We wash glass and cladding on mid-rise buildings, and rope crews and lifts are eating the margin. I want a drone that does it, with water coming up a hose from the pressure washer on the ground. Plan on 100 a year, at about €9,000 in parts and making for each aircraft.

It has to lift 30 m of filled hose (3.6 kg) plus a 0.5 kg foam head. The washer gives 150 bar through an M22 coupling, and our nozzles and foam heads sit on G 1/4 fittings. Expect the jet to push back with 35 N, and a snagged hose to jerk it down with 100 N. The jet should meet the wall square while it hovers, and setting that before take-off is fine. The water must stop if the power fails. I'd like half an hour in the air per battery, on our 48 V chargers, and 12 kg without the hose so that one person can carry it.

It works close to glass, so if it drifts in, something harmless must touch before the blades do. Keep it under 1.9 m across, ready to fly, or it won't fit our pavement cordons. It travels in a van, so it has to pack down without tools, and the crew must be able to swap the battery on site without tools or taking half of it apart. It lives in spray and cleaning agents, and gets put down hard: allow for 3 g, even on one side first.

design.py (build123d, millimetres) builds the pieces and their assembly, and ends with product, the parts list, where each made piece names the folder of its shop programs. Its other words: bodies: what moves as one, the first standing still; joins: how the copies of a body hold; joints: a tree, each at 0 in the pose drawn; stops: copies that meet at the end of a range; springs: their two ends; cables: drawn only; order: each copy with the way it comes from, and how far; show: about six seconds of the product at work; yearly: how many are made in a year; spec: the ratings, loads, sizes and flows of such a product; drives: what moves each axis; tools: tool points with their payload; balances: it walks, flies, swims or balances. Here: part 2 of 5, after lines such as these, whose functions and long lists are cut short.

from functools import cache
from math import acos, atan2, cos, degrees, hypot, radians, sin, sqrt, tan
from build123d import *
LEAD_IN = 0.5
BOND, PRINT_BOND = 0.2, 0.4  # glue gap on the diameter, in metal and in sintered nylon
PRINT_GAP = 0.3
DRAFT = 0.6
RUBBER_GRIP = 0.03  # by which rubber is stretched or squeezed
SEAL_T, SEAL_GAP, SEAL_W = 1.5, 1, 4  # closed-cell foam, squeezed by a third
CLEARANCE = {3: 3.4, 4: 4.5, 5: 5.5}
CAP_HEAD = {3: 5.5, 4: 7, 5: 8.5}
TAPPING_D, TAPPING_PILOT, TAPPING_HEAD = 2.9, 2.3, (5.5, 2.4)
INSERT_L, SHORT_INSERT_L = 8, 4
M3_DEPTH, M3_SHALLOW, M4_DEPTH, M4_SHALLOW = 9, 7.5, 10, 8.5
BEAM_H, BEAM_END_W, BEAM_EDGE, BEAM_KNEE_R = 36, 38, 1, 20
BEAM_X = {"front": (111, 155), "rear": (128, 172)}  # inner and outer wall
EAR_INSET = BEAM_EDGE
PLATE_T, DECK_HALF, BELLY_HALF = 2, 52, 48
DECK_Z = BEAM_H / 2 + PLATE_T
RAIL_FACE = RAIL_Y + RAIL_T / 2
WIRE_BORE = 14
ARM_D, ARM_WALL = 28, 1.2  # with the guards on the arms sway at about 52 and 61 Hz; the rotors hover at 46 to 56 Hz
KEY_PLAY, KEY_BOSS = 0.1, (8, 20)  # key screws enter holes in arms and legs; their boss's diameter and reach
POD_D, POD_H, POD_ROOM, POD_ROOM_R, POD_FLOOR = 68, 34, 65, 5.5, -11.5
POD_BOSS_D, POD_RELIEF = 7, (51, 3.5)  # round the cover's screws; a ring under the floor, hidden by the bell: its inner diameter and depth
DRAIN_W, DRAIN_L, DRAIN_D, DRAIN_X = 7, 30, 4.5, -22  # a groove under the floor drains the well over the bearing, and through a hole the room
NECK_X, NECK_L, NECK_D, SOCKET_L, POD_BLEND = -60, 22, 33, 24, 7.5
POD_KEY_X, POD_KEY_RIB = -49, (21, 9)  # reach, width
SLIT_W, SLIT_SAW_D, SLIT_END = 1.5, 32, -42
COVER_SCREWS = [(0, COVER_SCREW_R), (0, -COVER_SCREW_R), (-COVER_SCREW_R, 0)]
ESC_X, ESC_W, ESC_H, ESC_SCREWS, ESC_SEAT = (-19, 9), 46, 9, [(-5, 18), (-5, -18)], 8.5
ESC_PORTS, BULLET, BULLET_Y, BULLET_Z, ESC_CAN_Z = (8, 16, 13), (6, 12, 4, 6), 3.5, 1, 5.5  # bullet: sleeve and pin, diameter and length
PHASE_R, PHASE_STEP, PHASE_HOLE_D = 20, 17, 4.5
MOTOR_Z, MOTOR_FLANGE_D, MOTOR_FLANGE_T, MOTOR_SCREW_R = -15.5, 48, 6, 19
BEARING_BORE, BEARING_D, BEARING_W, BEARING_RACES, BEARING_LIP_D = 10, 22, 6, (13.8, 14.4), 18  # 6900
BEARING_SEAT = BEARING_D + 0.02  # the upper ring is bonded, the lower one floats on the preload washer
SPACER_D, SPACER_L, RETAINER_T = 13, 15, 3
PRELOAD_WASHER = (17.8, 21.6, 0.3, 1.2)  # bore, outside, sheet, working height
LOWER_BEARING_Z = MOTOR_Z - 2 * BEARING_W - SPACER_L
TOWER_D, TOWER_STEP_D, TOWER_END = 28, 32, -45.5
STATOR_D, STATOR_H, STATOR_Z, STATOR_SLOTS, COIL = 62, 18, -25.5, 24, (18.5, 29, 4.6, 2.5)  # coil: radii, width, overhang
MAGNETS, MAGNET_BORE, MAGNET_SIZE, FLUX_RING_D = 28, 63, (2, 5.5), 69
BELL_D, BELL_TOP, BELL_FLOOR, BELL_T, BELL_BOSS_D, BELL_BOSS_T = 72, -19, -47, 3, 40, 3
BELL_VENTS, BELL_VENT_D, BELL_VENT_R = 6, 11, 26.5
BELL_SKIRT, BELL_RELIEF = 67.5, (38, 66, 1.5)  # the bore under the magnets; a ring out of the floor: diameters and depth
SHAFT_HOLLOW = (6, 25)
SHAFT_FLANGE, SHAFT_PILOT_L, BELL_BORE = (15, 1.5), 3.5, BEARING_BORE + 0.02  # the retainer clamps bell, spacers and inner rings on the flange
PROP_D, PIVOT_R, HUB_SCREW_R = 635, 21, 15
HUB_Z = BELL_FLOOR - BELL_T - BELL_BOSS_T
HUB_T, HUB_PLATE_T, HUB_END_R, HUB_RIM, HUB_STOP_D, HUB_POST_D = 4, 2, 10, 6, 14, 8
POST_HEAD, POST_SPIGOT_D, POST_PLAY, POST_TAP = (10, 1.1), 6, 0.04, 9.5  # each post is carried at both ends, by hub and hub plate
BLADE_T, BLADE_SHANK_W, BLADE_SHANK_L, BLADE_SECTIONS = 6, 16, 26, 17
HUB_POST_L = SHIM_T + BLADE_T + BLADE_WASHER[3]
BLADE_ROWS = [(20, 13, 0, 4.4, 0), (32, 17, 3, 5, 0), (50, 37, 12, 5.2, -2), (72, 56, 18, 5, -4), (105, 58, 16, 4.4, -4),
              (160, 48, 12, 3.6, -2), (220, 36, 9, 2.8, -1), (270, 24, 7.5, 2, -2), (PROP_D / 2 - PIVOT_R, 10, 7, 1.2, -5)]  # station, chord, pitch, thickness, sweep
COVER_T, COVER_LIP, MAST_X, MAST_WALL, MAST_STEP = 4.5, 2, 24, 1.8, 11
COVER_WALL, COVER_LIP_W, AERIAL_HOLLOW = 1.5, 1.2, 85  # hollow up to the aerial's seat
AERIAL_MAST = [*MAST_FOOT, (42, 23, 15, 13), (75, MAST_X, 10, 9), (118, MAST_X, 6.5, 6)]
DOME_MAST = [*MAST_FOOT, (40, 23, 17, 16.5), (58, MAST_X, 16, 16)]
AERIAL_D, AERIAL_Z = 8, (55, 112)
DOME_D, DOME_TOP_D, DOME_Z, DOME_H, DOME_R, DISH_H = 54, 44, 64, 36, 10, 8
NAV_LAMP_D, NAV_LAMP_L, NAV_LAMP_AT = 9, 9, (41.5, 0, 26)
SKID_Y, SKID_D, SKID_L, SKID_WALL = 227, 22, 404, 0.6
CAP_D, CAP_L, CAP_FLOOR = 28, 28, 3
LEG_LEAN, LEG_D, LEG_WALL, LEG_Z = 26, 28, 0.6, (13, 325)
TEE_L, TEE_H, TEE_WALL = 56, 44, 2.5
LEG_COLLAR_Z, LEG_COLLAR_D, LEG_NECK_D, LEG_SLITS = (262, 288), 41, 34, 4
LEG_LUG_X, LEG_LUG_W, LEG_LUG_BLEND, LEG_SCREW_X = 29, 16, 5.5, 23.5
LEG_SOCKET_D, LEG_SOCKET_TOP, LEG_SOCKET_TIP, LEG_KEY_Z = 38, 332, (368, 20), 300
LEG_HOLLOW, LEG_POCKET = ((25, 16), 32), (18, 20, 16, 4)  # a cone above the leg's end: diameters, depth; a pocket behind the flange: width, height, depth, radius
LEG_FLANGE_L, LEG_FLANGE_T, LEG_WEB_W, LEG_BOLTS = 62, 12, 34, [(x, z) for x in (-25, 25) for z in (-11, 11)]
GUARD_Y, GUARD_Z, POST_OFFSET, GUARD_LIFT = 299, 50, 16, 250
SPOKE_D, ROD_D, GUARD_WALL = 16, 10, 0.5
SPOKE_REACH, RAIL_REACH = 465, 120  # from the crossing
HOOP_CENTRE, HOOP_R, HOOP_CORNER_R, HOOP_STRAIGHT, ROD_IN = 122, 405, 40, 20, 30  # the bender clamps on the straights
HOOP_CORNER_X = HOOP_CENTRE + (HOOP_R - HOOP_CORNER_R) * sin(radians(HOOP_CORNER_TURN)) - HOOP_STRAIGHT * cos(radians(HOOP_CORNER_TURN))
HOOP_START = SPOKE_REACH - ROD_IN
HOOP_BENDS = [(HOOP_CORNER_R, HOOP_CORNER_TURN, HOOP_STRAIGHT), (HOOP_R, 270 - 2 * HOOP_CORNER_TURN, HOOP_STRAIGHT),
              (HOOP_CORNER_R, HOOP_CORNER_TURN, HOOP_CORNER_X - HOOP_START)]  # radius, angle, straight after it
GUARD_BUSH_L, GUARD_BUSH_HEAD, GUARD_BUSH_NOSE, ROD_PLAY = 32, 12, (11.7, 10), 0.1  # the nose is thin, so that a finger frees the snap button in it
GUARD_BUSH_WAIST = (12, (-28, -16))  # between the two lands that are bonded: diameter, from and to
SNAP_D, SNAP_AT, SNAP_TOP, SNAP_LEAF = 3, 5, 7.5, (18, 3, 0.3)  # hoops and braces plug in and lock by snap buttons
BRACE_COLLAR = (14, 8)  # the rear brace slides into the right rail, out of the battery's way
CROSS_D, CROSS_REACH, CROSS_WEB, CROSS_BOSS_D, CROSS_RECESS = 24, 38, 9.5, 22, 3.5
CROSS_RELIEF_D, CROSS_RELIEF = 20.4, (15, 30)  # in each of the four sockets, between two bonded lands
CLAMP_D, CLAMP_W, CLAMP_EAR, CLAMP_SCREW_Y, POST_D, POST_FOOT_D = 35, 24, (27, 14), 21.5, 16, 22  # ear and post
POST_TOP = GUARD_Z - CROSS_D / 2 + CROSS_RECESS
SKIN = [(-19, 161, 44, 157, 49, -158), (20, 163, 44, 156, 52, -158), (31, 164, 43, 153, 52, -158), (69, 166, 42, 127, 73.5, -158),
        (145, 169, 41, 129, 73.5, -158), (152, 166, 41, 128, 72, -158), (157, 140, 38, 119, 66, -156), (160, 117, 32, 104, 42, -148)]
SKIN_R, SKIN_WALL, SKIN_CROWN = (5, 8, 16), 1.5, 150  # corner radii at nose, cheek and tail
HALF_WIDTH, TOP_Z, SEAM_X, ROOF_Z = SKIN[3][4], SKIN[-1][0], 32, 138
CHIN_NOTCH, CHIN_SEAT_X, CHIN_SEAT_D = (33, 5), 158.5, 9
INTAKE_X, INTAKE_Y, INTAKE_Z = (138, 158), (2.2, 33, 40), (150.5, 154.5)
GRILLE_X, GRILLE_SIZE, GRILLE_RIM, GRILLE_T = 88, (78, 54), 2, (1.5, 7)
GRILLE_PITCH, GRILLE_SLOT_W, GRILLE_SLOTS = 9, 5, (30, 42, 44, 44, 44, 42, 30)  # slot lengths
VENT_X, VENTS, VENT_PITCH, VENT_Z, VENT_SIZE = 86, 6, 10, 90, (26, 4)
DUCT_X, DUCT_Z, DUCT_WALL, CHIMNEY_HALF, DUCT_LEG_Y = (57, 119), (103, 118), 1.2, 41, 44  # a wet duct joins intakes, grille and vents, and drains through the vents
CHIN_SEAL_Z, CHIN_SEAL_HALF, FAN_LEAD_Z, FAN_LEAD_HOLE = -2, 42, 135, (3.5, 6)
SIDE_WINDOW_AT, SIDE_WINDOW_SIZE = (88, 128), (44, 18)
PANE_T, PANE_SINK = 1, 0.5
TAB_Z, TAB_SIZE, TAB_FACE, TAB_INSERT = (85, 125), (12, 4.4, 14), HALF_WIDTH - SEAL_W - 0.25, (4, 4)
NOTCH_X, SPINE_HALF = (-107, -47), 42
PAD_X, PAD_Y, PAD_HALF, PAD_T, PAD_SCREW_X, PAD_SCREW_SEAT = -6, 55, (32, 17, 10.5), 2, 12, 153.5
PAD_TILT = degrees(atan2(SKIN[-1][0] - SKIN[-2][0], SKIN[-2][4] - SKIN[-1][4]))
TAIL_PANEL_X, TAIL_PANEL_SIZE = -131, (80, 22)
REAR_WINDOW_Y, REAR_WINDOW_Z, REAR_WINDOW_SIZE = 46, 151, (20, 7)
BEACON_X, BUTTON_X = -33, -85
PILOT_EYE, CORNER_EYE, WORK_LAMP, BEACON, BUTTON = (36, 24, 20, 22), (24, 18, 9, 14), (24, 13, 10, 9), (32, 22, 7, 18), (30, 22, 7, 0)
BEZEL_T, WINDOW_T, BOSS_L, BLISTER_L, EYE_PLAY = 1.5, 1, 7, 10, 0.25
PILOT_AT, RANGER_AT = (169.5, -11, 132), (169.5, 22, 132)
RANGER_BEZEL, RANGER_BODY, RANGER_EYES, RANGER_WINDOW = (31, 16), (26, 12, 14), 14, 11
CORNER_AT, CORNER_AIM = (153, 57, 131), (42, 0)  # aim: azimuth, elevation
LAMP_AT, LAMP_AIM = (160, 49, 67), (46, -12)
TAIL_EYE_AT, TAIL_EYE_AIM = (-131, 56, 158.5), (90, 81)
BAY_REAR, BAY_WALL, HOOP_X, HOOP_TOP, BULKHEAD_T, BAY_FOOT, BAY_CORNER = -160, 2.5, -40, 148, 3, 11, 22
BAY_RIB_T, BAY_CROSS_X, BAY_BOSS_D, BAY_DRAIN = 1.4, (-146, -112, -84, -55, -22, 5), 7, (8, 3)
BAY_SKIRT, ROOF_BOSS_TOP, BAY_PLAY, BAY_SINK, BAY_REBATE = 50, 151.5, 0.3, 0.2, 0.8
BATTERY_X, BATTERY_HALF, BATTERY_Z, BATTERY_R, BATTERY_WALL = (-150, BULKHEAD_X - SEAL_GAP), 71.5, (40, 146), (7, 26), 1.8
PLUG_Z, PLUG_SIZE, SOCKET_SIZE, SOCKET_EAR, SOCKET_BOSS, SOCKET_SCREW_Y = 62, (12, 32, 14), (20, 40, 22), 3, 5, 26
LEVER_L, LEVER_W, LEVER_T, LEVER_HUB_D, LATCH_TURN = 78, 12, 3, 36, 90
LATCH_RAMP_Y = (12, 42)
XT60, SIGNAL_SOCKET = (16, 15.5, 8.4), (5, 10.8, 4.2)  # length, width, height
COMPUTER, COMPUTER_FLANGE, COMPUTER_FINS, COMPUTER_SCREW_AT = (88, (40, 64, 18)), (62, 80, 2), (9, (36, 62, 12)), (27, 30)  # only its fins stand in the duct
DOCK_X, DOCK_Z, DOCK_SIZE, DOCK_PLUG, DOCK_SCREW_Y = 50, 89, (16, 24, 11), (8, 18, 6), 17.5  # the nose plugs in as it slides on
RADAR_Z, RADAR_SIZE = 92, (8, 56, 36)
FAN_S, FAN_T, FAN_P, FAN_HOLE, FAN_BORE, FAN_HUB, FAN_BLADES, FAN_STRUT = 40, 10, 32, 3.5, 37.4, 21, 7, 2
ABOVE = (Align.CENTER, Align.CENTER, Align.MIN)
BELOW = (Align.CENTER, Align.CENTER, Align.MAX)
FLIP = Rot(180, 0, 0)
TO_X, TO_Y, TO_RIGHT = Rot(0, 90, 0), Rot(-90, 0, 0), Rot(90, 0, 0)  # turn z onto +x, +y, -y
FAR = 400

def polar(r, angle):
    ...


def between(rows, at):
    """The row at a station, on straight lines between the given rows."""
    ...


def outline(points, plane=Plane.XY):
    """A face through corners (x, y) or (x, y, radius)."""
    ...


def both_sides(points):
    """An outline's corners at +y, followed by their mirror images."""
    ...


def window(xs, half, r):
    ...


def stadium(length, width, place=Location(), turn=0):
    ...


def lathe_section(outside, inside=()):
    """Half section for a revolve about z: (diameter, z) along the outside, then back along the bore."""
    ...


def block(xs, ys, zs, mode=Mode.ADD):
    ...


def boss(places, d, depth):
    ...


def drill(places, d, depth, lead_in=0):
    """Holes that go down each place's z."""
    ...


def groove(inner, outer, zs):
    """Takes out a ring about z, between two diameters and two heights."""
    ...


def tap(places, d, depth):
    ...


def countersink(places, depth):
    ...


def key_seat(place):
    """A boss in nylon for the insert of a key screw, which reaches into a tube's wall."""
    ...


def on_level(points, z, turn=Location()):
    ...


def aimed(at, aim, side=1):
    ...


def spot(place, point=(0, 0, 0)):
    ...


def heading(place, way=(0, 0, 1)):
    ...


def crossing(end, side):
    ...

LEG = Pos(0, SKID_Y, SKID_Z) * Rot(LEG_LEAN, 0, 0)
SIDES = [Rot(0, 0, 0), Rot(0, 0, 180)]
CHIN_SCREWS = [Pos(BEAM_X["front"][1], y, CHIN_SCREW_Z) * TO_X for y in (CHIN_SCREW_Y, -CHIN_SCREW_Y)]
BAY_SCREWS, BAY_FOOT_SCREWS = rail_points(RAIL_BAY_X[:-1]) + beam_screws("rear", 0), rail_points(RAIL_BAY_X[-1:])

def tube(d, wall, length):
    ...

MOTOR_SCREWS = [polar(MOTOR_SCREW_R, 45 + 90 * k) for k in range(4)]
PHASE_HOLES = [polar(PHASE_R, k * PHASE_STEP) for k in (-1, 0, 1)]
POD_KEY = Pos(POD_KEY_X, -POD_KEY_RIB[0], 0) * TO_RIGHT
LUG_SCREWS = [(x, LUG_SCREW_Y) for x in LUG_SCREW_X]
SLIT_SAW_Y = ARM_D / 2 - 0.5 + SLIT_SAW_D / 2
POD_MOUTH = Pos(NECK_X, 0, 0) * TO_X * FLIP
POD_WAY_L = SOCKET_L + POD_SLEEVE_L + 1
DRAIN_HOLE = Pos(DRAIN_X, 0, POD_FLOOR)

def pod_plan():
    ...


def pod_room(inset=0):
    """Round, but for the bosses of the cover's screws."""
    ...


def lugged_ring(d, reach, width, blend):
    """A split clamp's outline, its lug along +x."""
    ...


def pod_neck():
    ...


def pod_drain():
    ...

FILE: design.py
def make_motor_pod():
    with BuildPart() as part:
        extrude(pod_plan(), amount=POD_H / 2, both=True)
        block((NECK_X, NECK_X + NECK_L), (-POD_D, POD_D), (-POD_H, POD_H), Mode.SUBTRACT)
        extrude(Plane.YZ.offset(NECK_X) * pod_neck(), amount=NECK_L)
        extrude(Pos(0, 0, POD_FLOOR) * pod_room(), amount=POD_H, mode=Mode.SUBTRACT)
        drill([POD_MOUTH], ARM_D, SOCKET_L, LEAD_IN)
        drill([POD_MOUTH], WIRE_BORE, POD_WAY_L)
        drill([Pos(0, 0, -POD_H / 2) * FLIP], MOTOR_FLANGE_D, MOTOR_Z + POD_H / 2, LEAD_IN)
        groove(POD_RELIEF[0], POD_ROOM, (-POD_H / 2, POD_RELIEF[1] - POD_H / 2))
        drill([Pos(0, 0, POD_FLOOR)], BEARING_LIP_D, POD_H)
        extrude(pod_drain(), amount=POD_RELIEF[1], mode=Mode.SUBTRACT)
        drill([DRAIN_HOLE], DRAIN_D, POD_H)
        countersink(on_level(MOTOR_SCREWS, POD_FLOOR), POD_H)
        drill(on_level(PHASE_HOLES, POD_FLOOR), PHASE_HOLE_D, POD_H)
        drill(on_level(ESC_SCREWS, POD_FLOOR), 3, POD_H)
        tap(on_level(COVER_SCREWS, POD_H / 2), 3, M3_SHALLOW)
        drill([POD_KEY], 4, POD_KEY_RIB[0])
        drill(on_level(LUG_SCREWS, 0), 3, POD_H / 2)
        drill(on_level(LUG_SCREWS, POD_H / 2), CLEARANCE[3], POD_H / 2)
        extrude(stadium(2 * SLIT_SAW_D, SLIT_SAW_D, Pos(SLIT_END - SLIT_SAW_D / 2, SLIT_SAW_Y)), amount=SLIT_W / 2, both=True, mode=Mode.SUBTRACT)
    return part.part


SEAT_FLOOR = LOWER_BEARING_Z - PRELOAD_WASHER[3]
BASE_OUTSIDE = [(TOWER_D - 0.05 - 2 * LEAD_IN, TOWER_END), (TOWER_D - 0.05, TOWER_END + LEAD_IN), (TOWER_D - 0.05, STATOR_Z), (TOWER_STEP_D, STATOR_Z),
                (TOWER_STEP_D, MOTOR_Z - MOTOR_FLANGE_T), (MOTOR_FLANGE_D - 0.06, MOTOR_Z - MOTOR_FLANGE_T),
                (MOTOR_FLANGE_D - 0.06, MOTOR_Z - LEAD_IN), (MOTOR_FLANGE_D - 0.06 - 2 * LEAD_IN, MOTOR_Z)]
BASE_INSIDE = [(BEARING_LIP_D, TOWER_END), (BEARING_LIP_D, SEAT_FLOOR), (BEARING_SEAT, SEAT_FLOOR), (BEARING_SEAT, MOTOR_Z - LEAD_IN), (BEARING_SEAT + 2 * LEAD_IN, MOTOR_Z)]


def make_motor_base():
    with BuildPart() as part:
        revolve(lathe_section(BASE_OUTSIDE, BASE_INSIDE), Axis.Z)
        drill(on_level(MOTOR_SCREWS, MOTOR_Z), 4, MOTOR_FLANGE_T)
        drill(on_level(PHASE_HOLES, MOTOR_Z), PHASE_HOLE_D, MOTOR_FLANGE_T)
    return part.part


HUB_SCREWS = [(0, HUB_SCREW_R), (0, -HUB_SCREW_R)]
BELL_VENT_POINTS = [polar(BELL_VENT_R, 360 / BELL_VENTS * k) for k in range(BELL_VENTS)]
BELL_OUTSIDE = [(BELL_BOSS_D, HUB_Z), (BELL_BOSS_D, BELL_FLOOR - BELL_T), (BELL_D - 4, BELL_FLOOR - BELL_T), (BELL_D, BELL_FLOOR - BELL_T + 2), (BELL_D, BELL_TOP)]
FLANGE_SEAT = HUB_Z + SHAFT_FLANGE[1] + 0.1
BELL_INSIDE = [(SHAFT_FLANGE[0] + 1, HUB_Z), (SHAFT_FLANGE[0] + 1, FLANGE_SEAT), (BELL_BORE, FLANGE_SEAT), (BELL_BORE, BELL_FLOOR), (BELL_SKIRT, BELL_FLOOR),
               (BELL_SKIRT, STATOR_Z - STATOR_H), (FLUX_RING_D, STATOR_Z - STATOR_H), (FLUX_RING_D, BELL_TOP - LEAD_IN), (FLUX_RING_D + 2 * LEAD_IN, BELL_TOP)]


def make_motor_bell():
    with BuildPart() as part:
        revolve(lathe_section(BELL_OUTSIDE, BELL_INSIDE), Axis.Z)
        groove(*BELL_RELIEF[:2], (BELL_FLOOR - BELL_RELIEF[2], BELL_FLOOR))
        drill(on_level(BELL_VENT_POINTS, BELL_FLOOR), BELL_VENT_D, BELL_T)
        drill(on_level(HUB_SCREWS, BELL_FLOOR), 4, BELL_T + BELL_BOSS_T)
    return part.part


SHAFT_TOP = MOTOR_Z - 0.2  # short of the bearing, so that the retainer clamps the inner rings
SHAFT_OUTSIDE = [(BEARING_BORE - 0.04 - 2 * LEAD_IN, HUB_Z - SHAFT_PILOT_L), (BEARING_BORE - 0.04, HUB_Z - SHAFT_PILOT_L + LEAD_IN), (BEARING_BORE - 0.04, FLANGE_SEAT - SHAFT_FLANGE[1]),
                 (SHAFT_FLANGE[0], FLANGE_SEAT - SHAFT_FLANGE[1]), (SHAFT_FLANGE[0], FLANGE_SEAT), (BEARING_BORE, FLANGE_SEAT),
                 (BEARING_BORE, SHAFT_TOP - LEAD_IN), (BEARING_BORE - 2 * LEAD_IN, SHAFT_TOP)]
SHAFT_TAP = 9


def make_motor_shaft():
    with BuildPart() as part:
        revolve(lathe_section(SHAFT_OUTSIDE), Axis.Z)
        tap([Pos(0, 0, SHAFT_TOP)], 4, SHAFT_TAP)
        drill([Pos(0, 0, HUB_Z - SHAFT_PILOT_L) * FLIP], *SHAFT_HOLLOW)
    return part.part


SPACER_BORE, BELL_SPACER_L = 10.1, LOWER_BEARING_Z - BELL_FLOOR


def make_bearing_spacer():
    return tube(SPACER_D, (SPACER_D - SPACER_BORE) / 2, SPACER_L)


def make_bell_spacer():
    return tube(SPACER_D, (SPACER_D - SPACER_BORE) / 2, BELL_SPACER_L)


def make_shaft_retainer():
    with BuildPart() as part:
        Cylinder(SPACER_D / 2, RETAINER_T, align=ABOVE)
        countersink([Pos(0, 0, RETAINER_T)], RETAINER_T)
    return part.part


def make_stator():
    inner, outer, width, overhang = COIL
    with BuildPart() as part:
        with BuildSketch(Plane.XY.offset(STATOR_Z)):
            Circle(STATOR_D / 2)
            with PolarLocations((inner + STATOR_D) / 2 - 1, STATOR_SLOTS, start_angle=180 / STATOR_SLOTS):
                Rectangle(STATOR_D - inner, 1.6, mode=Mode.SUBTRACT)
            Circle(TOWER_D / 2, mode=Mode.SUBTRACT)
        extrude(amount=-STATOR_H)
        with Locations((0, 0, STATOR_Z - STATOR_H / 2)), PolarLocations((inner + outer) / 2, STATOR_SLOTS):
            Box(outer - inner, width, STATOR_H + 2 * overhang)
    return part.part


def make_magnet_ring():
    with BuildPart() as part:
        with BuildSketch(Plane.XY.offset(STATOR_Z)):
            Circle((FLUX_RING_D - 0.05) / 2)
            Circle(MAGNET_BORE / 2 + MAGNET_SIZE[0] - 0.2, mode=Mode.SUBTRACT)
            with PolarLocations((MAGNET_BORE + MAGNET_SIZE[0]) / 2, MAGNETS):
                Rectangle(*MAGNET_SIZE)
        extrude(amount=-STATOR_H)
    return part.part


ESC_PORT_X = ESC_X[1] - ESC_PORTS[0]
BULLETS = [Pos(ESC_PORT_X, y, BULLET_Z) * TO_X * FLIP for y in (BULLET_Y, -BULLET_Y)]
ESC_CAN_PORT = Pos(ESC_PORT_X, 0, ESC_CAN_Z) * Rot(0, 0, 180)


def make_controller():
    """Its sockets face the arm, and are reached under the pod's cover."""
    length, width, height = SIGNAL_SOCKET
    with BuildPart() as part:
        extrude(Pos(0, 0, POD_FLOOR) * window(ESC_X, ESC_W / 2, 3), amount=ESC_H)
        block((ESC_PORT_X, ESC_X[1]), (-ESC_PORTS[1] / 2, ESC_PORTS[1] / 2), (POD_FLOOR + ESC_H, POD_FLOOR + ESC_H + ESC_PORTS[2]))
        drill(BULLETS, *BULLET[2:])
        extrude(ESC_CAN_PORT * keyed(width - 1.6, height - 1.6, 0.8), amount=-length / 2, mode=Mode.SUBTRACT)
        drill(on_level(ESC_SCREWS, POD_FLOOR + ESC_H), CLEARANCE[3], ESC_H)
        drill(on_level(ESC_SCREWS, POD_FLOOR + ESC_H), CAP_HEAD[3] + 1, ESC_H - ESC_SEAT)
    return part.part


def make_pod_plug():
    d, length, pin, reach = BULLET
    with BuildPart() as part:
        revolve(lathe_section([(pin - 1, -reach), (pin, LEAD_IN - reach), (pin, 0), (d, 0), (d, length - 2), (d - 1.5, length)]), Axis.Z)
    return part.part


# ================================================================ Propeller
PIVOTS = [(PIVOT_R, 0), (-PIVOT_R, 0)]


def hub_plan():
    tip, side = PIVOT_R + HUB_END_R, HUB_SCREW_R + HUB_RIM
    return outline(both_sides([(tip, HUB_END_R - 1, 6), (HUB_RIM, side, 8), (-HUB_RIM, side, 8), (-tip, HUB_END_R - 1, 6)]))


def make_propeller_hub():
    """Drawn with its blades' side up; it hangs the other way."""
    with BuildPart() as part:
        extrude(hub_plan(), amount=HUB_T)
        boss([Pos(0, 0, HUB_T + HUB_POST_L)], HUB_STOP_D, HUB_POST_L)
        drill([Pos(0, 0, HUB_T + HUB_POST_L)], BEARING_BORE, FAR)
        drill(on_level(PIVOTS, HUB_T), HUB_POST_D, HUB_T)
        drill(on_level(PIVOTS, 0, FLIP), POST_HEAD[0] + 0.5, POST_SEAT)
        countersink(on_level(HUB_SCREWS, HUB_T), HUB_T)
    return part.part


POST_SEAT, POST_SHOULDER = POST_HEAD[1] + 0.1, HUB_T + HUB_POST_L
POST_END = POST_SHOULDER + HUB_PLATE_T - 0.1
POST_OUTSIDE = [(POST_HEAD[0], POST_SEAT - POST_HEAD[1]), (POST_HEAD[0], POST_SEAT), (HUB_POST_D - POST_PLAY, POST_SEAT), (HUB_POST_D - POST_PLAY, POST_SHOULDER - 0.3),
                (HUB_POST_D - POST_PLAY - 0.6, POST_SHOULDER), (POST_SPIGOT_D - POST_PLAY, POST_SHOULDER), (POST_SPIGOT_D - POST_PLAY, POST_END - 0.3), (POST_SPIGOT_D - POST_PLAY - 0.6, POST_END)]


def make_blade_post():
    with BuildPart() as part:
        revolve(lathe_section(POST_OUTSIDE), Axis.Z)
        tap([Pos(0, 0, POST_END)], 4, POST_TAP)
    return part.part


def make_hub_plate():
    with BuildPart() as part:
        extrude(stadium(2 * (PIVOT_R + HUB_END_R), 2 * HUB_END_R), amount=HUB_PLATE_T)
        drill(on_level(PIVOTS, HUB_PLATE_T), POST_SPIGOT_D, HUB_PLATE_T)
    return part.part


def blade(spin):
    aerofoil = [(-0.5, -0.04), (-0.15, -0.28), (0.2, -0.42), (0.42, -0.3), (0.5, 0.02), (0.42, 0.38), (0.2, 0.58), (-0.15, 0.46), (-0.5, 0.1)]
    root, tip = BLADE_ROWS[0][0], BLADE_ROWS[-1][0]
    sections = []
    for k in range(BLADE_SECTIONS):
        station, chord, pitch, thickness, sweep = between(BLADE_ROWS, root + (tip - root) * k / (BLADE_SECTIONS - 1))
        plane = Plane((station, spin * sweep, 0), x_dir=(0, *polar(1, spin * pitch)), z_dir=(1, 0, 0))
        points = [plane.from_local_coords((spin * u * chord, v * thickness, 0)) for u, v in aerofoil]
        sections.append(Face(Wire([Edge.make_spline(points, parameters=list(range(len(points)))), Edge.make_line(points[-1], points[0])])))
    with BuildPart() as part:
        loft(sections)
        Cylinder(HUB_END_R, BLADE_T)
        block((0, BLADE_SHANK_L), (-BLADE_SHANK_W / 2, BLADE_SHANK_W / 2), (-BLADE_T / 2, BLADE_T / 2))
        drill([Pos(0, 0, BLADE_T / 2)], HUB_POST_D, BLADE_T)
    return part.part


def make_anticlockwise_blade():
    return blade(1)


def make_clockwise_blade():
    return blade(-1)


# ================================================================ Pod covers
def mast(rows, wall=0):
    """A mast's outer form, or with a wall the room inside it."""
    foot, top = rows[0][0], rows[-1][0]
    steps = round((top - foot) / MAST_STEP)
    with BuildPart() as part:
        for k in range(steps + 1):
            z, x, half_length, half_width = between(rows, foot + (top - foot) * k / steps)
            with BuildSketch(Plane.XY.offset(z)), Locations((x, 0)):
                Ellipse(half_length + 0.01 - wall, half_width - wall)
        loft()
    return part.part


NAV_LAMP = Pos(*NAV_LAMP_AT) * TO_X


def pod_cover(rows, hollow_to):
    with BuildPart() as hollow:
        add(mast(rows, COVER_WALL))
        block((-FAR, FAR), (-FAR, FAR), (POD_H / 2 + COVER_T - COVER_WALL, hollow_to), Mode.INTERSECT)
    with BuildPart() as part:
        add(mast(rows))
        drill([Pos(0, 0, POD_H / 2)], POD_D + 2 * PRINT_GAP, POD_H)
        revolve(lathe_section([(POD_D, POD_H / 2), (POD_D, POD_H / 2 + COVER_T - 1), (POD_D - 2, POD_H / 2 + COVER_T)]), Axis.Z)
        extrude(Pos(0, 0, POD_H / 2) * pod_room(PRINT_GAP), amount=-COVER_LIP)
        extrude(Pos(0, 0, POD_H / 2 - COVER_LIP) * pod_room(PRINT_GAP + COVER_LIP_W), amount=COVER_LIP + COVER_T - COVER_WALL, mode=Mode.SUBTRACT)
        add(hollow.part, mode=Mode.SUBTRACT)
        boss([NAV_LAMP], NAV_LAMP_D + 2 * MAST_WALL, NAV_LAMP_L)
        drill([NAV_LAMP * Pos(0, 0, 2)], NAV_LAMP_D + PRINT_BOND, NAV_LAMP_L + 6)
        drill(on_level(COVER_SCREWS, POD_H / 2 + COVER_T), CLEARANCE[3], COVER_T)
    return part.part

def make_aerial_cover():
    with BuildPart() as part:
        add(pod_cover(AERIAL_MAST, AERIAL_HOLLOW))
        fillet(part.faces().sort_by(Axis.Z)[-1].edges(), 3)
        drill([Pos(MAST_X, 0, AERIAL_Z[1])], AERIAL_D + PRINT_BOND, AERIAL_Z[1] - AERIAL_Z[0])
    return part.part


def make_dome_mast():
    neck, spigot = DOME_Z - DISH_H, DOME_D - 2 * MAST_WALL - PRINT_GAP - 1
    with BuildPart() as part:
        add(pod_cover(DOME_MAST, neck))
        revolve(Pos(MAST_X, 0, 0) * lathe_section([(30, neck), (DOME_D, DOME_Z - 2), (DOME_D, DOME_Z), (spigot, DOME_Z), (spigot, DOME_Z + 3), (spigot - 3, DOME_Z + 3), (spigot - 3, DOME_Z)]), Axis((MAST_X, 0, 0), (0, 0, 1)))
        drill([Pos(MAST_X, 0, DOME_Z)], 20, DISH_H + 1)
    return part.part


def make_dome():
    bore = DOME_D - 2 * MAST_WALL - 1
    with BuildPart() as part:
        revolve(outline([(bore / 2, 0), (DOME_D / 2, 0), (DOME_D / 2, 4), (DOME_TOP_D / 2, DOME_H, DOME_R), (0, DOME_H), (0, DOME_H - MAST_WALL),
                         (DOME_TOP_D / 2 - MAST_WALL, DOME_H - MAST_WALL, DOME_R - MAST_WALL), (bore / 2, 4)], Plane.XZ), Axis.Z)
    return part.part


def rod(d, length):
    with BuildPart() as part:
        Cylinder(d / 2, length, align=ABOVE)
        chamfer(part.edges().group_by(Axis.Z)[-1], min(d, length) / 8)
    return part.part


# ================================================================ Landing gear
def bay_section(grow=0):
    """Across the battery bay: (y, z)."""
    half = [(DECK_HALF + grow, DECK_Z), (HALF_WIDTH + grow, BATTERY_Z[0] - grow), (HALF_WIDTH + grow, ROOF_Z - PRINT_GAP + grow),
            (HALF_WIDTH - 4 + grow, ROOF_Z - PRINT_GAP + grow), (HALF_WIDTH - 9 + grow, HOOP_TOP)]
    return outline([*half, *[(-y, z) for y, z in reversed(half)]], Plane.YZ)


LEG_KEY = LEG * Pos(0, KEY_BOSS[1], LEG_KEY_Z) * TO_Y
LEG_KEY_HOLE = Pos(0, LEG_D / 2, LEG_KEY_Z - LEG_Z[0]) * TO_Y


def make_leg_mount():
    neck_end, shoulder = LEG_COLLAR_Z
    socket = [(LEG_NECK_D - 1, neck_end), (LEG_NECK_D, neck_end + LEAD_IN), (LEG_NECK_D, shoulder), (LEG_SOCKET_D, shoulder), (LEG_SOCKET_D, LEG_SOCKET_TOP), LEG_SOCKET_TIP[::-1]]
    low = spot(LEG, (0, 0, shoulder + 12))
    with BuildPart() as part:
        revolve(LEG * lathe_section(socket), Axis(LEG.position, heading(LEG)))
        extrude(Plane.XZ.offset(-RAIL_FACE) * window((-LEG_FLANGE_L / 2, LEG_FLANGE_L / 2), BEAM_H / 2 - PRINT_GAP, 5), amount=-LEG_FLANGE_T)
        web = [(BELLY_HALF + 1, -BEAM_H / 2 + 1), (low.Y - 14, -BEAM_H / 2 + 1), (low.Y - 4, low.Z), (spot(LEG, (0, 0, LEG_SOCKET_TOP + 10)).Y, BEAM_H / 2 - 1), (BELLY_HALF + 1, BEAM_H / 2 - 1)]
        extrude(outline(web, Plane.YZ), amount=LEG_WEB_W / 2 - 3, both=True)
        extrude(bay_section(PRINT_GAP), amount=LEG_FLANGE_L, both=True, mode=Mode.SUBTRACT)
        drill([LEG * Pos(0, 0, neck_end) * FLIP], LEG_D, shoulder - neck_end, LEAD_IN)
        drill([LEG * Pos(0, 0, LEG_Z[1])], LEG_D + PRINT_GAP, LEG_Z[1] - shoulder)
        with Locations(LEG * Pos(0, 0, LEG_Z[1])):
            Cone(*(d / 2 for d in LEG_HOLLOW[0]), LEG_HOLLOW[1], align=ABOVE, mode=Mode.SUBTRACT)
        extrude(Plane.XZ.offset(-RAIL_FACE) * window((-LEG_POCKET[0] / 2, LEG_POCKET[0] / 2), LEG_POCKET[1] / 2, LEG_POCKET[3]), amount=-LEG_POCKET[2], mode=Mode.SUBTRACT)
        key_seat(LEG_KEY)
        with Locations(LEG * Pos(0, 0, neck_end)), PolarLocations(LEG_D / 2, LEG_SLITS):
            Box(LEG_NECK_D - LEG_D + 2, SLIT_W, shoulder - neck_end - 2, align=ABOVE, mode=Mode.SUBTRACT)
        drill([Pos(x, RAIL_FACE + LEG_FLANGE_T, z) * TO_Y for x, z in LEG_BOLTS], CLEARANCE[4], LEG_FLANGE_T)
    return part.part


LEG_COLLAR_H = LEG_COLLAR_Z[1] - LEG_COLLAR_Z[0]
LEG_COLLAR_SCREW = Pos(LEG_SCREW_X, LEG_LUG_W / 2, LEG_COLLAR_H / 2) * TO_Y


def leg_collar_plan():
    return lugged_ring(LEG_COLLAR_D, LEG_LUG_X, LEG_LUG_W, LEG_LUG_BLEND)


def make_leg_collar():
    """One screw draws it, and with it the mount's slit neck, onto the leg."""
    with BuildPart() as part:
        extrude(leg_collar_plan(), amount=LEG_COLLAR_H)
        drill([Pos(0, 0, LEG_COLLAR_H)], LEG_NECK_D, LEG_COLLAR_H, LEAD_IN)
        drill([LEG_COLLAR_SCREW], 4, LEG_LUG_W)
        drill([LEG_COLLAR_SCREW], CLEARANCE[4], LEG_LUG_W / 2)
        block((0, LEG_LUG_X), (-SLIT_W / 2, SLIT_W / 2), (0, LEG_COLLAR_H), Mode.SUBTRACT)
    return part.part


def make_leg():
    with BuildPart() as part:
        add(tube(LEG_D, LEG_WALL, LEG_Z[1] - LEG_Z[0]))
        drill([LEG_KEY_HOLE], 3 + KEY_PLAY, 2 * LEG_WALL)
    return part.part


def make_skid():
    return tube(SKID_D, SKID_WALL, SKID_L)


def make_skid_tee():
    barrel, socket = SKID_D + 2 * TEE_WALL, LEG_D + 2 * TEE_WALL
    with BuildPart() as part:
        revolve(TO_X * lathe_section([(barrel - 2, -TEE_L / 2), (barrel, -TEE_L / 2 + 3), (barrel, TEE_L / 2 - 3), (barrel - 2, TEE_L / 2)]), Axis.X)
        revolve(lathe_section([(barrel - 3, 0), (socket, LEG_Z[0] - 1), (socket, TEE_H - 3), (socket - 2, TEE_H)]), Axis.Z)
        drill([Pos(TEE_L / 2, 0, 0) * TO_X], SKID_D + PRINT_BOND, TEE_L)
        drill([Pos(0, 0, TEE_H)], LEG_D + PRINT_BOND, TEE_H - LEG_Z[0])
    return part.part


def make_skid_cap():
    with BuildPart() as part:
        Cylinder(CAP_D / 2, CAP_L, align=BELOW)
        fillet(part.edges().group_by(Axis.Z)[-1], 6)
        chamfer(part.edges().group_by(Axis.Z)[0], 1)
        drill([Pos(0, 0, -CAP_FLOOR)], SKID_D * (1 - RUBBER_GRIP), CAP_L)
    return part.part


# ================================================================ Guards
CLAMP_KEY = Pos(0, -KEY_BOSS[1], 0) * TO_RIGHT


def make_guard_clamp():
    screw = Pos(0, CLAMP_SCREW_Y, CLAMP_EAR[1] / 2)
    with BuildPart() as part:
        extrude(Plane.YZ * lugged_ring(CLAMP_D, CLAMP_EAR[0], CLAMP_EAR[1], 2), amount=CLAMP_W / 2, both=True)
        revolve(lathe_section([(POST_FOOT_D, 0), (POST_FOOT_D, CLAMP_D / 2), (POST_D + 3, POST_TOP - CROSS_RECESS - 1), (POST_D, POST_TOP - CROSS_RECESS - 1),
                               (POST_D, POST_TOP - LEAD_IN), (POST_D - 2 * LEAD_IN, POST_TOP)]), Axis.Z)
        drill([Pos(CLAMP_W / 2, 0, 0) * TO_X], ARM_D, CLAMP_W, LEAD_IN)
        block((-CLAMP_W, CLAMP_W), (0, CLAMP_EAR[0]), (-SLIT_W / 2, SLIT_W / 2), Mode.SUBTRACT)
        drill([screw], CLEARANCE[4], CLAMP_EAR[1])
        drill([Pos(0, 0, POST_TOP)], 6, INSERT_L + 1.5)
        key_seat(CLAMP_KEY)
    return part.part


def make_guard_cross():
    """The rail runs through along y; spoke and stub end in it along x. Turned over, it serves the other hand."""
    pad = Pos(-POST_OFFSET, -POST_OFFSET, 0)
    with BuildPart() as part:
        for way, axis in ((TO_X, Axis.X), (TO_Y, Axis.Y)):
            d = CROSS_D - (0.4 if axis is Axis.X else 0.2)
            revolve(way * lathe_section([(d - 1.5, -CROSS_REACH), (d, -CROSS_REACH + 4), (d, CROSS_REACH - 4), (d - 1.5, CROSS_REACH)]), axis)
        boss([pad * Pos(0, 0, CROSS_D / 2)], CROSS_BOSS_D, CROSS_D)
        block((-POST_OFFSET, 0), (-POST_OFFSET, 0), (-CROSS_D / 4, CROSS_D / 4))
        drill([Pos(0, CROSS_REACH, 0) * TO_Y], SPOKE_D + PRINT_BOND, 2 * CROSS_REACH)
        drill([side * Pos(CROSS_REACH, 0, 0) * TO_X for side in SIDES], SPOKE_D + PRINT_BOND, CROSS_REACH - CROSS_WEB)
        drill([Rot(0, 0, 90 * k) * Pos(CROSS_RELIEF[1], 0, 0) * TO_X for k in range(4)], CROSS_RELIEF_D, CROSS_RELIEF[1] - CROSS_RELIEF[0])
        drill([pad * turn * Pos(0, 0, CROSS_D / 2) for turn in (Location(), FLIP)], POST_D + 2 * PRINT_GAP, CROSS_RECESS)
        drill([pad * Pos(0, 0, CROSS_D / 2)], CLEARANCE[5], CROSS_D)
    return part.part


GUARD_BRACE_L = 2 * (GUARD_Y - RAIL_REACH + ROD_IN)
STUB_REACH = (crossing("front", 1).position.X - crossing("rear", 1).position.X - GUARD_BRACE_L) / 2 + ROD_IN  # so that all four braces are alike
GUARD_RAIL_L = SPOKE_REACH + RAIL_REACH - 2 * GUARD_BUSH_HEAD
GUARD_SPOKE_L = SPOKE_REACH - GUARD_BUSH_HEAD - CROSS_WEB
GUARD_STUB_L = STUB_REACH - GUARD_BUSH_HEAD - CROSS_WEB
GUARD_BUSH_D = SPOKE_D - 2 * GUARD_WALL - BOND
GUARD_BUSH_OUTSIDE = [(GUARD_BUSH_D - 2 * LEAD_IN, -GUARD_BUSH_L), (GUARD_BUSH_D, LEAD_IN - GUARD_BUSH_L), (GUARD_BUSH_D, -GUARD_BUSH_HEAD), (SPOKE_D - 0.4, -GUARD_BUSH_HEAD),
                      (SPOKE_D - 0.4, -GUARD_BUSH_NOSE[1]), (GUARD_BUSH_NOSE[0], -GUARD_BUSH_NOSE[1]), (GUARD_BUSH_NOSE[0], 0)]
BUSH_SNAP_HOLE = Pos(GUARD_BUSH_NOSE[0] / 2, 0, -SNAP_AT) * TO_X
BRACE_SNAP_HOLES = [Pos(ROD_D / 2, 0, z) * TO_X for z in (ROD_IN - SNAP_AT, GUARD_BRACE_L - ROD_IN + SNAP_AT)]
HOOP_SNAP_HOLES = [Pos(SPOKE_REACH - SNAP_AT, -ROD_D / 2, 0) * TO_RIGHT, Pos(-ROD_D / 2, SPOKE_REACH - SNAP_AT, 0) * TO_X * FLIP]


def make_guard_rail():
    return tube(SPOKE_D, GUARD_WALL, GUARD_RAIL_L)


def make_guard_spoke():
    return tube(SPOKE_D, GUARD_WALL, GUARD_SPOKE_L)


def make_guard_stub():
    return tube(SPOKE_D, GUARD_WALL, GUARD_STUB_L)


def make_guard_brace():
    with BuildPart() as part:
        add(tube(ROD_D, GUARD_WALL, GUARD_BRACE_L))
        drill(BRACE_SNAP_HOLES, SNAP_D, ROD_D / 2)
    return part.part


def make_brace_collar():
    d, length = BRACE_COLLAR
    with BuildPart() as part:
        add(ring(ROD_D + PRINT_BOND, d, length))
        chamfer(part.edges().filter_by(GeomType.CIRCLE).group_by(SortBy.RADIUS)[-1], LEAD_IN)
    return part.part


def make_guard_bush():
    with BuildPart() as part:
        revolve(lathe_section(GUARD_BUSH_OUTSIDE), Axis.Z)
        groove(GUARD_BUSH_WAIST[0], SPOKE_D, GUARD_BUSH_WAIST[1])
        drill([Location()], ROD_D + ROD_PLAY, GUARD_BUSH_L)
        drill([BUSH_SNAP_HOLE], SNAP_D, ROD_D / 2)
    return part.part


def make_guard_hoop():
    """Its origin is the crossing; its ends lie on x and y."""
    with BuildPart() as part:
        with BuildLine():
            run = Line((HOOP_START, 0), (HOOP_CORNER_X, 0))
            for radius, turn, straight in HOOP_BENDS:
                run = JernArc(run @ 1, run % 1, radius, turn)
                run = Line(run @ 1, run @ 1 + (run % 1) * straight)
        with BuildSketch(Plane.YZ.offset(HOOP_START)):
            Circle(ROD_D / 2)
            Circle(ROD_D / 2 - GUARD_WALL, mode=Mode.SUBTRACT)
        sweep()
        drill(HOOP_SNAP_HOLES, SNAP_D, ROD_D / 2)
    return part.part


def snap_button(wall, leg=None):
    """A hairpin of spring strip that lies along z in its tube, its button toward +x; or one leg of it."""
    length, width, strip = SNAP_LEAF
    r = sqrt((ROD_D / 2 - wall) ** 2 - (width / 2) ** 2) + 0.1  # sprung against the bore
    with BuildPart() as part:
        extrude(outline(both_sides([(-SNAP_D, r), (SNAP_D, r), (length, 2 * strip)]), Plane.ZX), amount=width / 2, both=True)
        extrude(outline(both_sides([(-SNAP_D, r - strip), (SNAP_D, r - strip), (length - strip, strip)]), Plane.ZX), amount=width / 2, both=True, mode=Mode.SUBTRACT)
        revolve(TO_X * outline([(0, r - strip), (SNAP_D / 2 - 0.05, r - strip), (SNAP_D / 2 - 0.05, SNAP_TOP, 1.3), (0, SNAP_TOP)], Plane.XZ), Axis.X)
        if leg:
            split(bisect_by=Plane.YZ, keep=leg)
    return part.part


# ================================================================ Body shells
def inner_level(z, wall):
    """A skin row's height on the inside: under the crown, and open at the chin."""
    return z - (wall if z > SKIN_CROWN else 3 * wall if z < 0 else 0)


@cache
def skin(wall=0):
    """The body's outer form, or with a wall the room inside it."""
    sections = []
    for z, nose, flat, cheek, half, tail in SKIN:
        r_nose, r_cheek, r_tail = (r - wall for r in SKIN_R)
        plan = both_sides([(nose - wall, flat - wall / 2, r_nose), (cheek - wall / 2, half - wall, r_cheek), (tail + wall, half - wall, r_tail)])
        sections.append(outline(plan, Plane.XY.offset(inner_level(z, wall))))
    with BuildPart() as part:
        loft(sections, ruled=True)
    return part.part


def battery_section(grow=0, x=BATTERY_X[0]):
    """Across the battery at x; it tapers toward its plug, and so does its bay."""
    grow -= (x - BATTERY_X[0]) * tan(radians(DRAFT))
    (low, high), (r_low, r_high), half = BATTERY_Z, BATTERY_R, BATTERY_HALF + grow
    return outline([(half, low - grow, r_low + grow), (half, high + grow, r_high + grow), (-half, high + grow, r_high + grow), (-half, low - grow, r_low + grow)], Plane.YZ.offset(x))


def eye_seats(places, eye):
    boss(places, eye[0], BOSS_L)
    drill([p * Pos(0, 0, 4) for p in places], eye[0] + PRINT_GAP, 4)
    drill(places, eye[1] + EYE_PLAY, eye[2] + 4)


PILOT = Pos(*PILOT_AT) * TO_X
RANGER = Pos(*RANGER_AT) * TO_X
CORNER_EYES = [aimed(CORNER_AT, CORNER_AIM, side) for side in (1, -1)]
WORK_LAMPS = [aimed(LAMP_AT, LAMP_AIM, side) for side in (1, -1)]
TAIL_EYES = [aimed(TAIL_EYE_AT, TAIL_EYE_AIM, side) for side in (1, -1)]
SIDE_WINDOWS = [Pos(SIDE_WINDOW_AT[0], 0, SIDE_WINDOW_AT[1]) * Rot(-90 * side, 0, 0) * Pos(0, 0, HALF_WIDTH - PANE_SINK) for side in (1, -1)]
NOSE_SCREWS = [Pos(SEAM_X + TAB_SIZE[0] / 2, 0, z) * Rot(-90 * side, 0, 0) * Pos(0, 0, HALF_WIDTH) for z in TAB_Z for side in (1, -1)]
GRILLE = Pos(GRILLE_X, 0, TOP_Z)
PADS = [Pos(PAD_X, 0, 0) * side * Pos(0, PAD_Y, TOP_Z - (PAD_Y - SKIN[-1][4]) * tan(radians(PAD_TILT))) * Rot(-PAD_TILT, 0, 0) * Pos(0, 0, -PAD_T) for side in SIDES]
ROOF_SCREWS = [(PAD_X + x, y) for x in (-PAD_SCREW_X, PAD_SCREW_X) for y in (PAD_Y, -PAD_Y)]
DOCK_SCREWS = [Pos(DOCK_X + SOCKET_EAR, y, DOCK_Z) * TO_X for y in (DOCK_SCREW_Y, -DOCK_SCREW_Y)]
REAR_WINDOWS = [Plane((SKIN[0][5] + PANE_SINK, y, REAR_WINDOW_Z), x_dir=(0, 1, 0), z_dir=(-1, 0, 0)).location for y in (-REAR_WINDOW_Y, 0, REAR_WINDOW_Y)]
DUCT_UNDERSIDE = Pos(COMPUTER[0], 0, DUCT_Z[0] - DUCT_WALL)
COMPUTER_PLACE = DUCT_UNDERSIDE * Pos(0, 0, -SEAL_GAP)
COMPUTER_SCREWS = [(x * COMPUTER_SCREW_AT[0], y * COMPUTER_SCREW_AT[1]) for x in (1, -1) for y in (1, -1)]
FAN_LEAD = Pos(DUCT_X[1] + (DUCT_WALL - FAN_LEAD_HOLE[1]) / 2, 0, FAN_LEAD_Z) * TO_X
NOSE_X, NOSE_FOOT = SEAM_X + SEAL_GAP, DECK_Z + SEAL_GAP
SOCKET_SCREWS = [Pos(SEAM_X + SOCKET_BOSS + SOCKET_EAR, y, PLUG_Z) * TO_X for y in (SOCKET_SCREW_Y, -SOCKET_SCREW_Y)]
FAN_SCREWS = [(x, y) for x in (-FAN_P / 2, FAN_P / 2) for y in (-FAN_P / 2, FAN_P / 2)]


RADAR_LEAN = degrees(atan2(SKIN[4][1] - SKIN[3][1], SKIN[4][0] - SKIN[3][0]))
RADAR = Pos(between(SKIN, RADAR_Z)[1] - SKIN_WALL, 0, RADAR_Z) * Rot(0, RADAR_LEAN, 0)


CHEEK_EYES = [(place, size) for places, size in ((CORNER_EYES, CORNER_EYE), (WORK_LAMPS, WORK_LAMP)) for place in places]


def blister(place, d):
    """Sections of a slanted eye's seat, which runs aft into the cheek."""
    return [Pos(-x, 0, 0) * place * Face(Wire.make_circle(d / 2 + x / 20)) for x in (0, BLISTER_L)]


def seam_section(inset=0):
    """Across the body at the nose's seam, from under the deck up: (y, z)."""
    half = [(DECK_HALF, 0), *((row[4], row[0]) for row in SKIN[2:])]
    with BuildSketch() as sketch:
        add(outline([*half, *[(-y, z) for y, z in reversed(half)]]))
        if inset:
            offset(amount=-inset, kind=Kind.INTERSECTION)
    return sketch.sketch


def seam_band():
    """The face of the nose's rim and of its seal."""
    outside, inside = seam_section(), seam_section(SEAL_W)
    with BuildSketch() as sketch:
        add(outside)
        add(inside, mode=Mode.SUBTRACT)
        Rectangle(FAR, 2 * NOSE_FOOT, mode=Mode.SUBTRACT)
    return sketch.sketch


def duct(wall=0):
    """The wet duct's room, or with a wall its outside: a tunnel from side to side, legs behind the vents, a chimney under the grille, a channel from the intakes."""
    xs = (DUCT_X[0] - wall, DUCT_X[1] + wall)
    with BuildPart() as part:
        block(xs, (-FAR, FAR), (DUCT_Z[0] - wall, DUCT_Z[1] + wall))
        for side in (1, -1):
            block(xs, (side * (DUCT_LEG_Y - wall), side * FAR), (VENT_Z - VENT_SIZE[0] / 2 - wall, DUCT_Z[0]))
        block(xs, (-CHIMNEY_HALF - wall, CHIMNEY_HALF + wall), (DUCT_Z[1], FAR))
        block((DUCT_X[1], INTAKE_X[0] - SKIN_WALL + wall), (-INTAKE_Y[1] - wall, INTAKE_Y[1] + wall), (INTAKE_Z[0] - wall, FAR))
    return part.part


def fin_window(grow=0):
    length, width, _ = COMPUTER_FINS[1]
    return window((-length / 2 - 1 - grow, length / 2 + 1 + grow), width / 2 + 1 + grow, 1 + grow)


def nose_room():
    """The inside of the nose: its dry room, and the duct."""
    (x0, x1), (_, y1, y2), (z0, _), w, tip = INTAKE_X, INTAKE_Y, INTAKE_Z, SKIN_WALL, PILOT_AT[0]
    scoop = [outline([(y, z), (y, TOP_Z), (-y, TOP_Z), (-y, z)], Plane.YZ.offset(x)) for x, y, z in ((x0 - w, y1 + w, z0 - w), (tip, y2 + w + (y2 - y1) * (tip - x1) / (x1 - x0), z0 - w))]
    with BuildPart() as part:
        add(skin(w))
        loft(scoop, mode=Mode.SUBTRACT)
        add(duct(DUCT_WALL) - duct(), mode=Mode.SUBTRACT)
        for place, size in CHEEK_EYES:
            loft(blister(place * Pos(0, 0, -w - 0.5), size[0] - 2 * w))
        with Locations(*CHIN_SCREWS):
            Cylinder(CHIN_SEAT_D / 2 + w, 10, align=ABOVE, mode=Mode.SUBTRACT)
        extrude(Plane.YZ.offset(NOSE_X) * seam_band(), amount=TAB_SIZE[0], mode=Mode.SUBTRACT)
        for side in (1, -1):
            block((NOSE_X, BEAM_X["front"][1]), (side * (DECK_HALF - SEAL_W), side * FAR), (0, NOSE_FOOT + w), Mode.SUBTRACT)
        block((BEAM_X["front"][1] + SEAL_GAP, FAR), (-FAR, FAR), (CHIN_SEAL_Z - SEAL_W / 2, CHIN_SEAL_Z + SEAL_W / 2), Mode.SUBTRACT)
    return part.part


def make_nose():
    (x0, x1), (y0, y1, y2), (z0, z1), post = INTAKE_X, INTAKE_Y, INTAKE_Z, COMPUTER_FINS[1][2] - 1
    with BuildPart() as part:
        add(skin())
        for place, size in CHEEK_EYES:
            loft(blister(place, size[0]))
        boss([PILOT], PILOT_EYE[0], BOSS_L)
        extrude(stadium(*RANGER_BEZEL, RANGER), amount=-BOSS_L)
        add(nose_room(), mode=Mode.SUBTRACT)
        block((-FAR, NOSE_X), (-FAR, FAR), (-FAR, FAR), Mode.SUBTRACT)
        block((0, BEAM_X["front"][1]), (-FAR, FAR), (-FAR, NOSE_FOOT), Mode.SUBTRACT)
        block((0, FAR), (-FAR, FAR), (-FAR, -BEAM_H / 2 + PRINT_GAP), Mode.SUBTRACT)
        extrude(outline(both_sides([(SKIN[0][0] - 1, CHIN_NOTCH[0]), (SKIN[0][0] + CHIN_NOTCH[1] + 1, CHIN_NOTCH[0] - CHIN_NOTCH[1])]), Plane.ZY), amount=FAR, both=True, mode=Mode.SUBTRACT)
        for side in (1, -1):
            extrude(outline([(x0, side * y0), (x1, side * y0), (x1, side * y2), (x0, side * y1)], Plane.XY.offset(z0)), amount=20, dir=(0, 0, 1), mode=Mode.SUBTRACT)
            block((x0 - 2 * SKIN_WALL, x0), (side * (y0 + 1), side * (y1 - 1)), (z0 + 0.5, z1 - 0.5), Mode.SUBTRACT)
        extrude(stadium(GRILLE_SIZE[0] - 2 * GRILLE_RIM, GRILLE_SIZE[1] - 2 * GRILLE_RIM, GRILLE, 90), amount=-3 * SKIN_WALL, mode=Mode.SUBTRACT)
        with BuildSketch(Plane.XZ), Locations((VENT_X, VENT_Z)), GridLocations(VENT_PITCH, 0, VENTS, 1):
            SlotOverall(*VENT_SIZE, rotation=90)
        vents = extrude(amount=2 * SKIN_WALL, both=True, mode=Mode.PRIVATE)
        with Locations((0, HALF_WIDTH, 0), (0, -HALF_WIDTH, 0)):
            add(vents, mode=Mode.SUBTRACT)
        extrude(DUCT_UNDERSIDE * fin_window(), amount=DUCT_WALL, mode=Mode.SUBTRACT)
        boss([COMPUTER_PLACE * p for p in on_level(COMPUTER_SCREWS, 0, FLIP)], BAY_BOSS_D, post)
        drill([COMPUTER_PLACE * p for p in on_level(COMPUTER_SCREWS, 0, FLIP)], TAPPING_PILOT, post - DUCT_WALL)
        drill([FAN_LEAD * FLIP], *FAN_LEAD_HOLE)
        for place in SIDE_WINDOWS:
            extrude(stadium(SIDE_WINDOW_SIZE[0] + PRINT_GAP, SIDE_WINDOW_SIZE[1] + PRINT_GAP, place), amount=2 * PANE_T, mode=Mode.SUBTRACT)
        extrude(stadium(RANGER_BODY[0] + 0.2, RANGER_BODY[1] + 0.2, RANGER), amount=-RANGER_BODY[2], mode=Mode.SUBTRACT)
        drill([PILOT], PILOT_EYE[1] + EYE_PLAY, PILOT_EYE[2])
        for place, size in CHEEK_EYES:
            drill([place * Pos(0, 0, 2 * BEZEL_T)], size[0] + PRINT_GAP, 2 * BEZEL_T)
            drill([place], size[1] + EYE_PLAY, size[2] + 2)
        drill(NOSE_SCREWS, CLEARANCE[3], SEAL_W + 1)
        drill([p * Pos(0, 0, 20) for p in CHIN_SCREWS], CLEARANCE[3], 20)
        drill([p * Pos(0, 0, CHIN_SEAT_X - BEAM_X["front"][1] + 10) for p in CHIN_SCREWS], CHIN_SEAT_D, 10)
    return part.part


def seal(sketch, thickness=SEAL_T):
    with BuildPart() as part:
        extrude(sketch, amount=thickness, dir=(0, 0, 1))
    return part.part


def strip(length):
    return outline(both_sides([(-length / 2, SEAL_W / 2), (length / 2, SEAL_W / 2)]))


DECK_SEAL_L = BEAM_X["front"][1] - EAR_INSET - NOSE_X


def make_nose_seal():
    return seal(seam_band())


def make_deck_seal():
    return seal(strip(DECK_SEAL_L))


def make_chin_seal():
    return seal(strip(2 * CHIN_SEAL_HALF))


def make_computer_seal():
    return seal(fin_window(SEAL_W) - fin_window())


def pad_plan(grow=0):
    inner, outer, half = PAD_HALF
    return outline([(-inner - 2 * grow, -half - grow, 2), (inner + 2 * grow, -half - grow, 2), (outer + grow, half + grow, 4), (-outer - grow, half + grow, 4)])


def make_roof():
    latch_x, tail = BATTERY_X[0] - LEVER_T - PRINT_GAP, SKIN[0][5]
    with BuildPart() as room:
        add(skin(SKIN_WALL))
        for side in (1, -1):
            block((NOTCH_X[0] - SKIN_WALL, NOTCH_X[1] + SKIN_WALL), (side * (SPINE_HALF - SKIN_WALL), side * FAR), (0, FAR), Mode.SUBTRACT)
            block((PAD_X - PAD_HALF[0] - 2, PAD_X + PAD_HALF[0] + 2), (side * (SPINE_HALF - 1), side * FAR), (ROOF_BOSS_TOP, FAR), Mode.SUBTRACT)
        lip = both_sides([(latch_x, LATCH_RAMP_Y[0]), (tail + 1, LATCH_RAMP_Y[1]), (tail, LATCH_RAMP_Y[1])])
        extrude(outline(lip), amount=FAR, both=True, mode=Mode.SUBTRACT)  # the latch lever's tip stands behind this lip, as a second catch
    with BuildPart() as part:
        add(skin())
        add(room.part, mode=Mode.SUBTRACT)
        block((SEAM_X, FAR), (-FAR, FAR), (-FAR, FAR), Mode.SUBTRACT)
        block((-FAR, FAR), (-FAR, FAR), (-FAR, ROOF_Z), Mode.SUBTRACT)
        for side in (1, -1):
            block(NOTCH_X, (side * SPINE_HALF, side * FAR), (0, FAR), Mode.SUBTRACT)
        eye_seats(TAIL_EYES, CORNER_EYE)
        eye_seats([Pos(BEACON_X, 0, TOP_Z)], BEACON)
        eye_seats([Pos(BUTTON_X, 0, TOP_Z)], BUTTON)
        extrude(battery_section(BAY_PLAY), amount=FAR, both=True, mode=Mode.SUBTRACT)
        for place in PADS:
            extrude(place * pad_plan(PRINT_GAP / 2), amount=2 * PAD_T, mode=Mode.SUBTRACT)
        extrude(stadium(TAIL_PANEL_SIZE[0] + PRINT_GAP, TAIL_PANEL_SIZE[1] + PRINT_GAP, Pos(TAIL_PANEL_X, 0, TOP_Z - PANE_SINK), 90), amount=2 * PANE_T, mode=Mode.SUBTRACT)
        for place in REAR_WINDOWS:
            extrude(stadium(REAR_WINDOW_SIZE[0] + PRINT_GAP, REAR_WINDOW_SIZE[1] + PRINT_GAP, place), amount=2 * PANE_T, mode=Mode.SUBTRACT)
        drill(on_level(ROOF_SCREWS, TOP_Z), CLEARANCE[3], TOP_Z - HOOP_TOP)
        drill(on_level(ROOF_SCREWS, TOP_Z), TAPPING_HEAD[0] + 1.5, TOP_Z - PAD_SCREW_SEAT)
    return part.part


def make_roof_pad():
    with BuildPart() as part:
        extrude(pad_plan(), amount=PAD_T)
    return part.part


def pane(size):
    with BuildPart() as part:
        extrude(stadium(*size), amount=PANE_T)
    return part.part


def make_side_window():
    return pane(SIDE_WINDOW_SIZE)


def make_rear_window():
    return pane(REAR_WINDOW_SIZE)


def make_tail_panel():
    return pane(TAIL_PANEL_SIZE)

def make_grille():
    with BuildPart() as part:
        extrude(stadium(*GRILLE_SIZE, turn=90), amount=GRILLE_T[0])
        chamfer(part.faces().sort_by(Axis.Z)[-1].edges(), 0.6)
        extrude(stadium(*[size - 2 * GRILLE_RIM - PRINT_GAP for size in GRILLE_SIZE], turn=90), amount=-GRILLE_T[1])
        with BuildSketch():
            for k, length in enumerate(GRILLE_SLOTS):
                with Locations((0, (k - (len(GRILLE_SLOTS) - 1) / 2) * GRILLE_PITCH)):
                    SlotOverall(length, GRILLE_SLOT_W)
        extrude(amount=GRILLE_T[1], both=True, mode=Mode.SUBTRACT)
        boss(on_level(FAN_SCREWS, 0), 2 * TAPPING_D + 0.5, GRILLE_T[1])
        drill(on_level(FAN_SCREWS, -GRILLE_T[1], FLIP), TAPPING_PILOT, GRILLE_T[1] + 0.3)
    return part.part


BAY_FLOOR = Pos(BATTERY_X[0], 0, BATTERY_Z[0]) * Rot(0, -DRAFT, 0) * Pos(-BATTERY_X[0], 0, 0)
BAY_SCREW_TOPS = [Pos(x, y, spot(BAY_FLOOR, (x, y, 0)).Z) for x, y in BAY_SCREWS]


def bay_room(x, gap):
    """Across the inside of the bay's hoop at x."""
    g = BAY_PLAY - gap - (x - BATTERY_X[0]) * tan(radians(DRAFT))
    half = [(BATTERY_HALF + g, DECK_Z), (BATTERY_HALF + g, ROOF_Z - BAY_WALL + 0.5 + g), (HALF_WIDTH - 4.5 + g, ROOF_Z - BAY_WALL + 0.5 + g), (HALF_WIDTH - 9.5 + g, BATTERY_Z[1] + g)]
    return outline([*half, *[(-y, z) for y, z in reversed(half)]], Plane.YZ.offset(x))
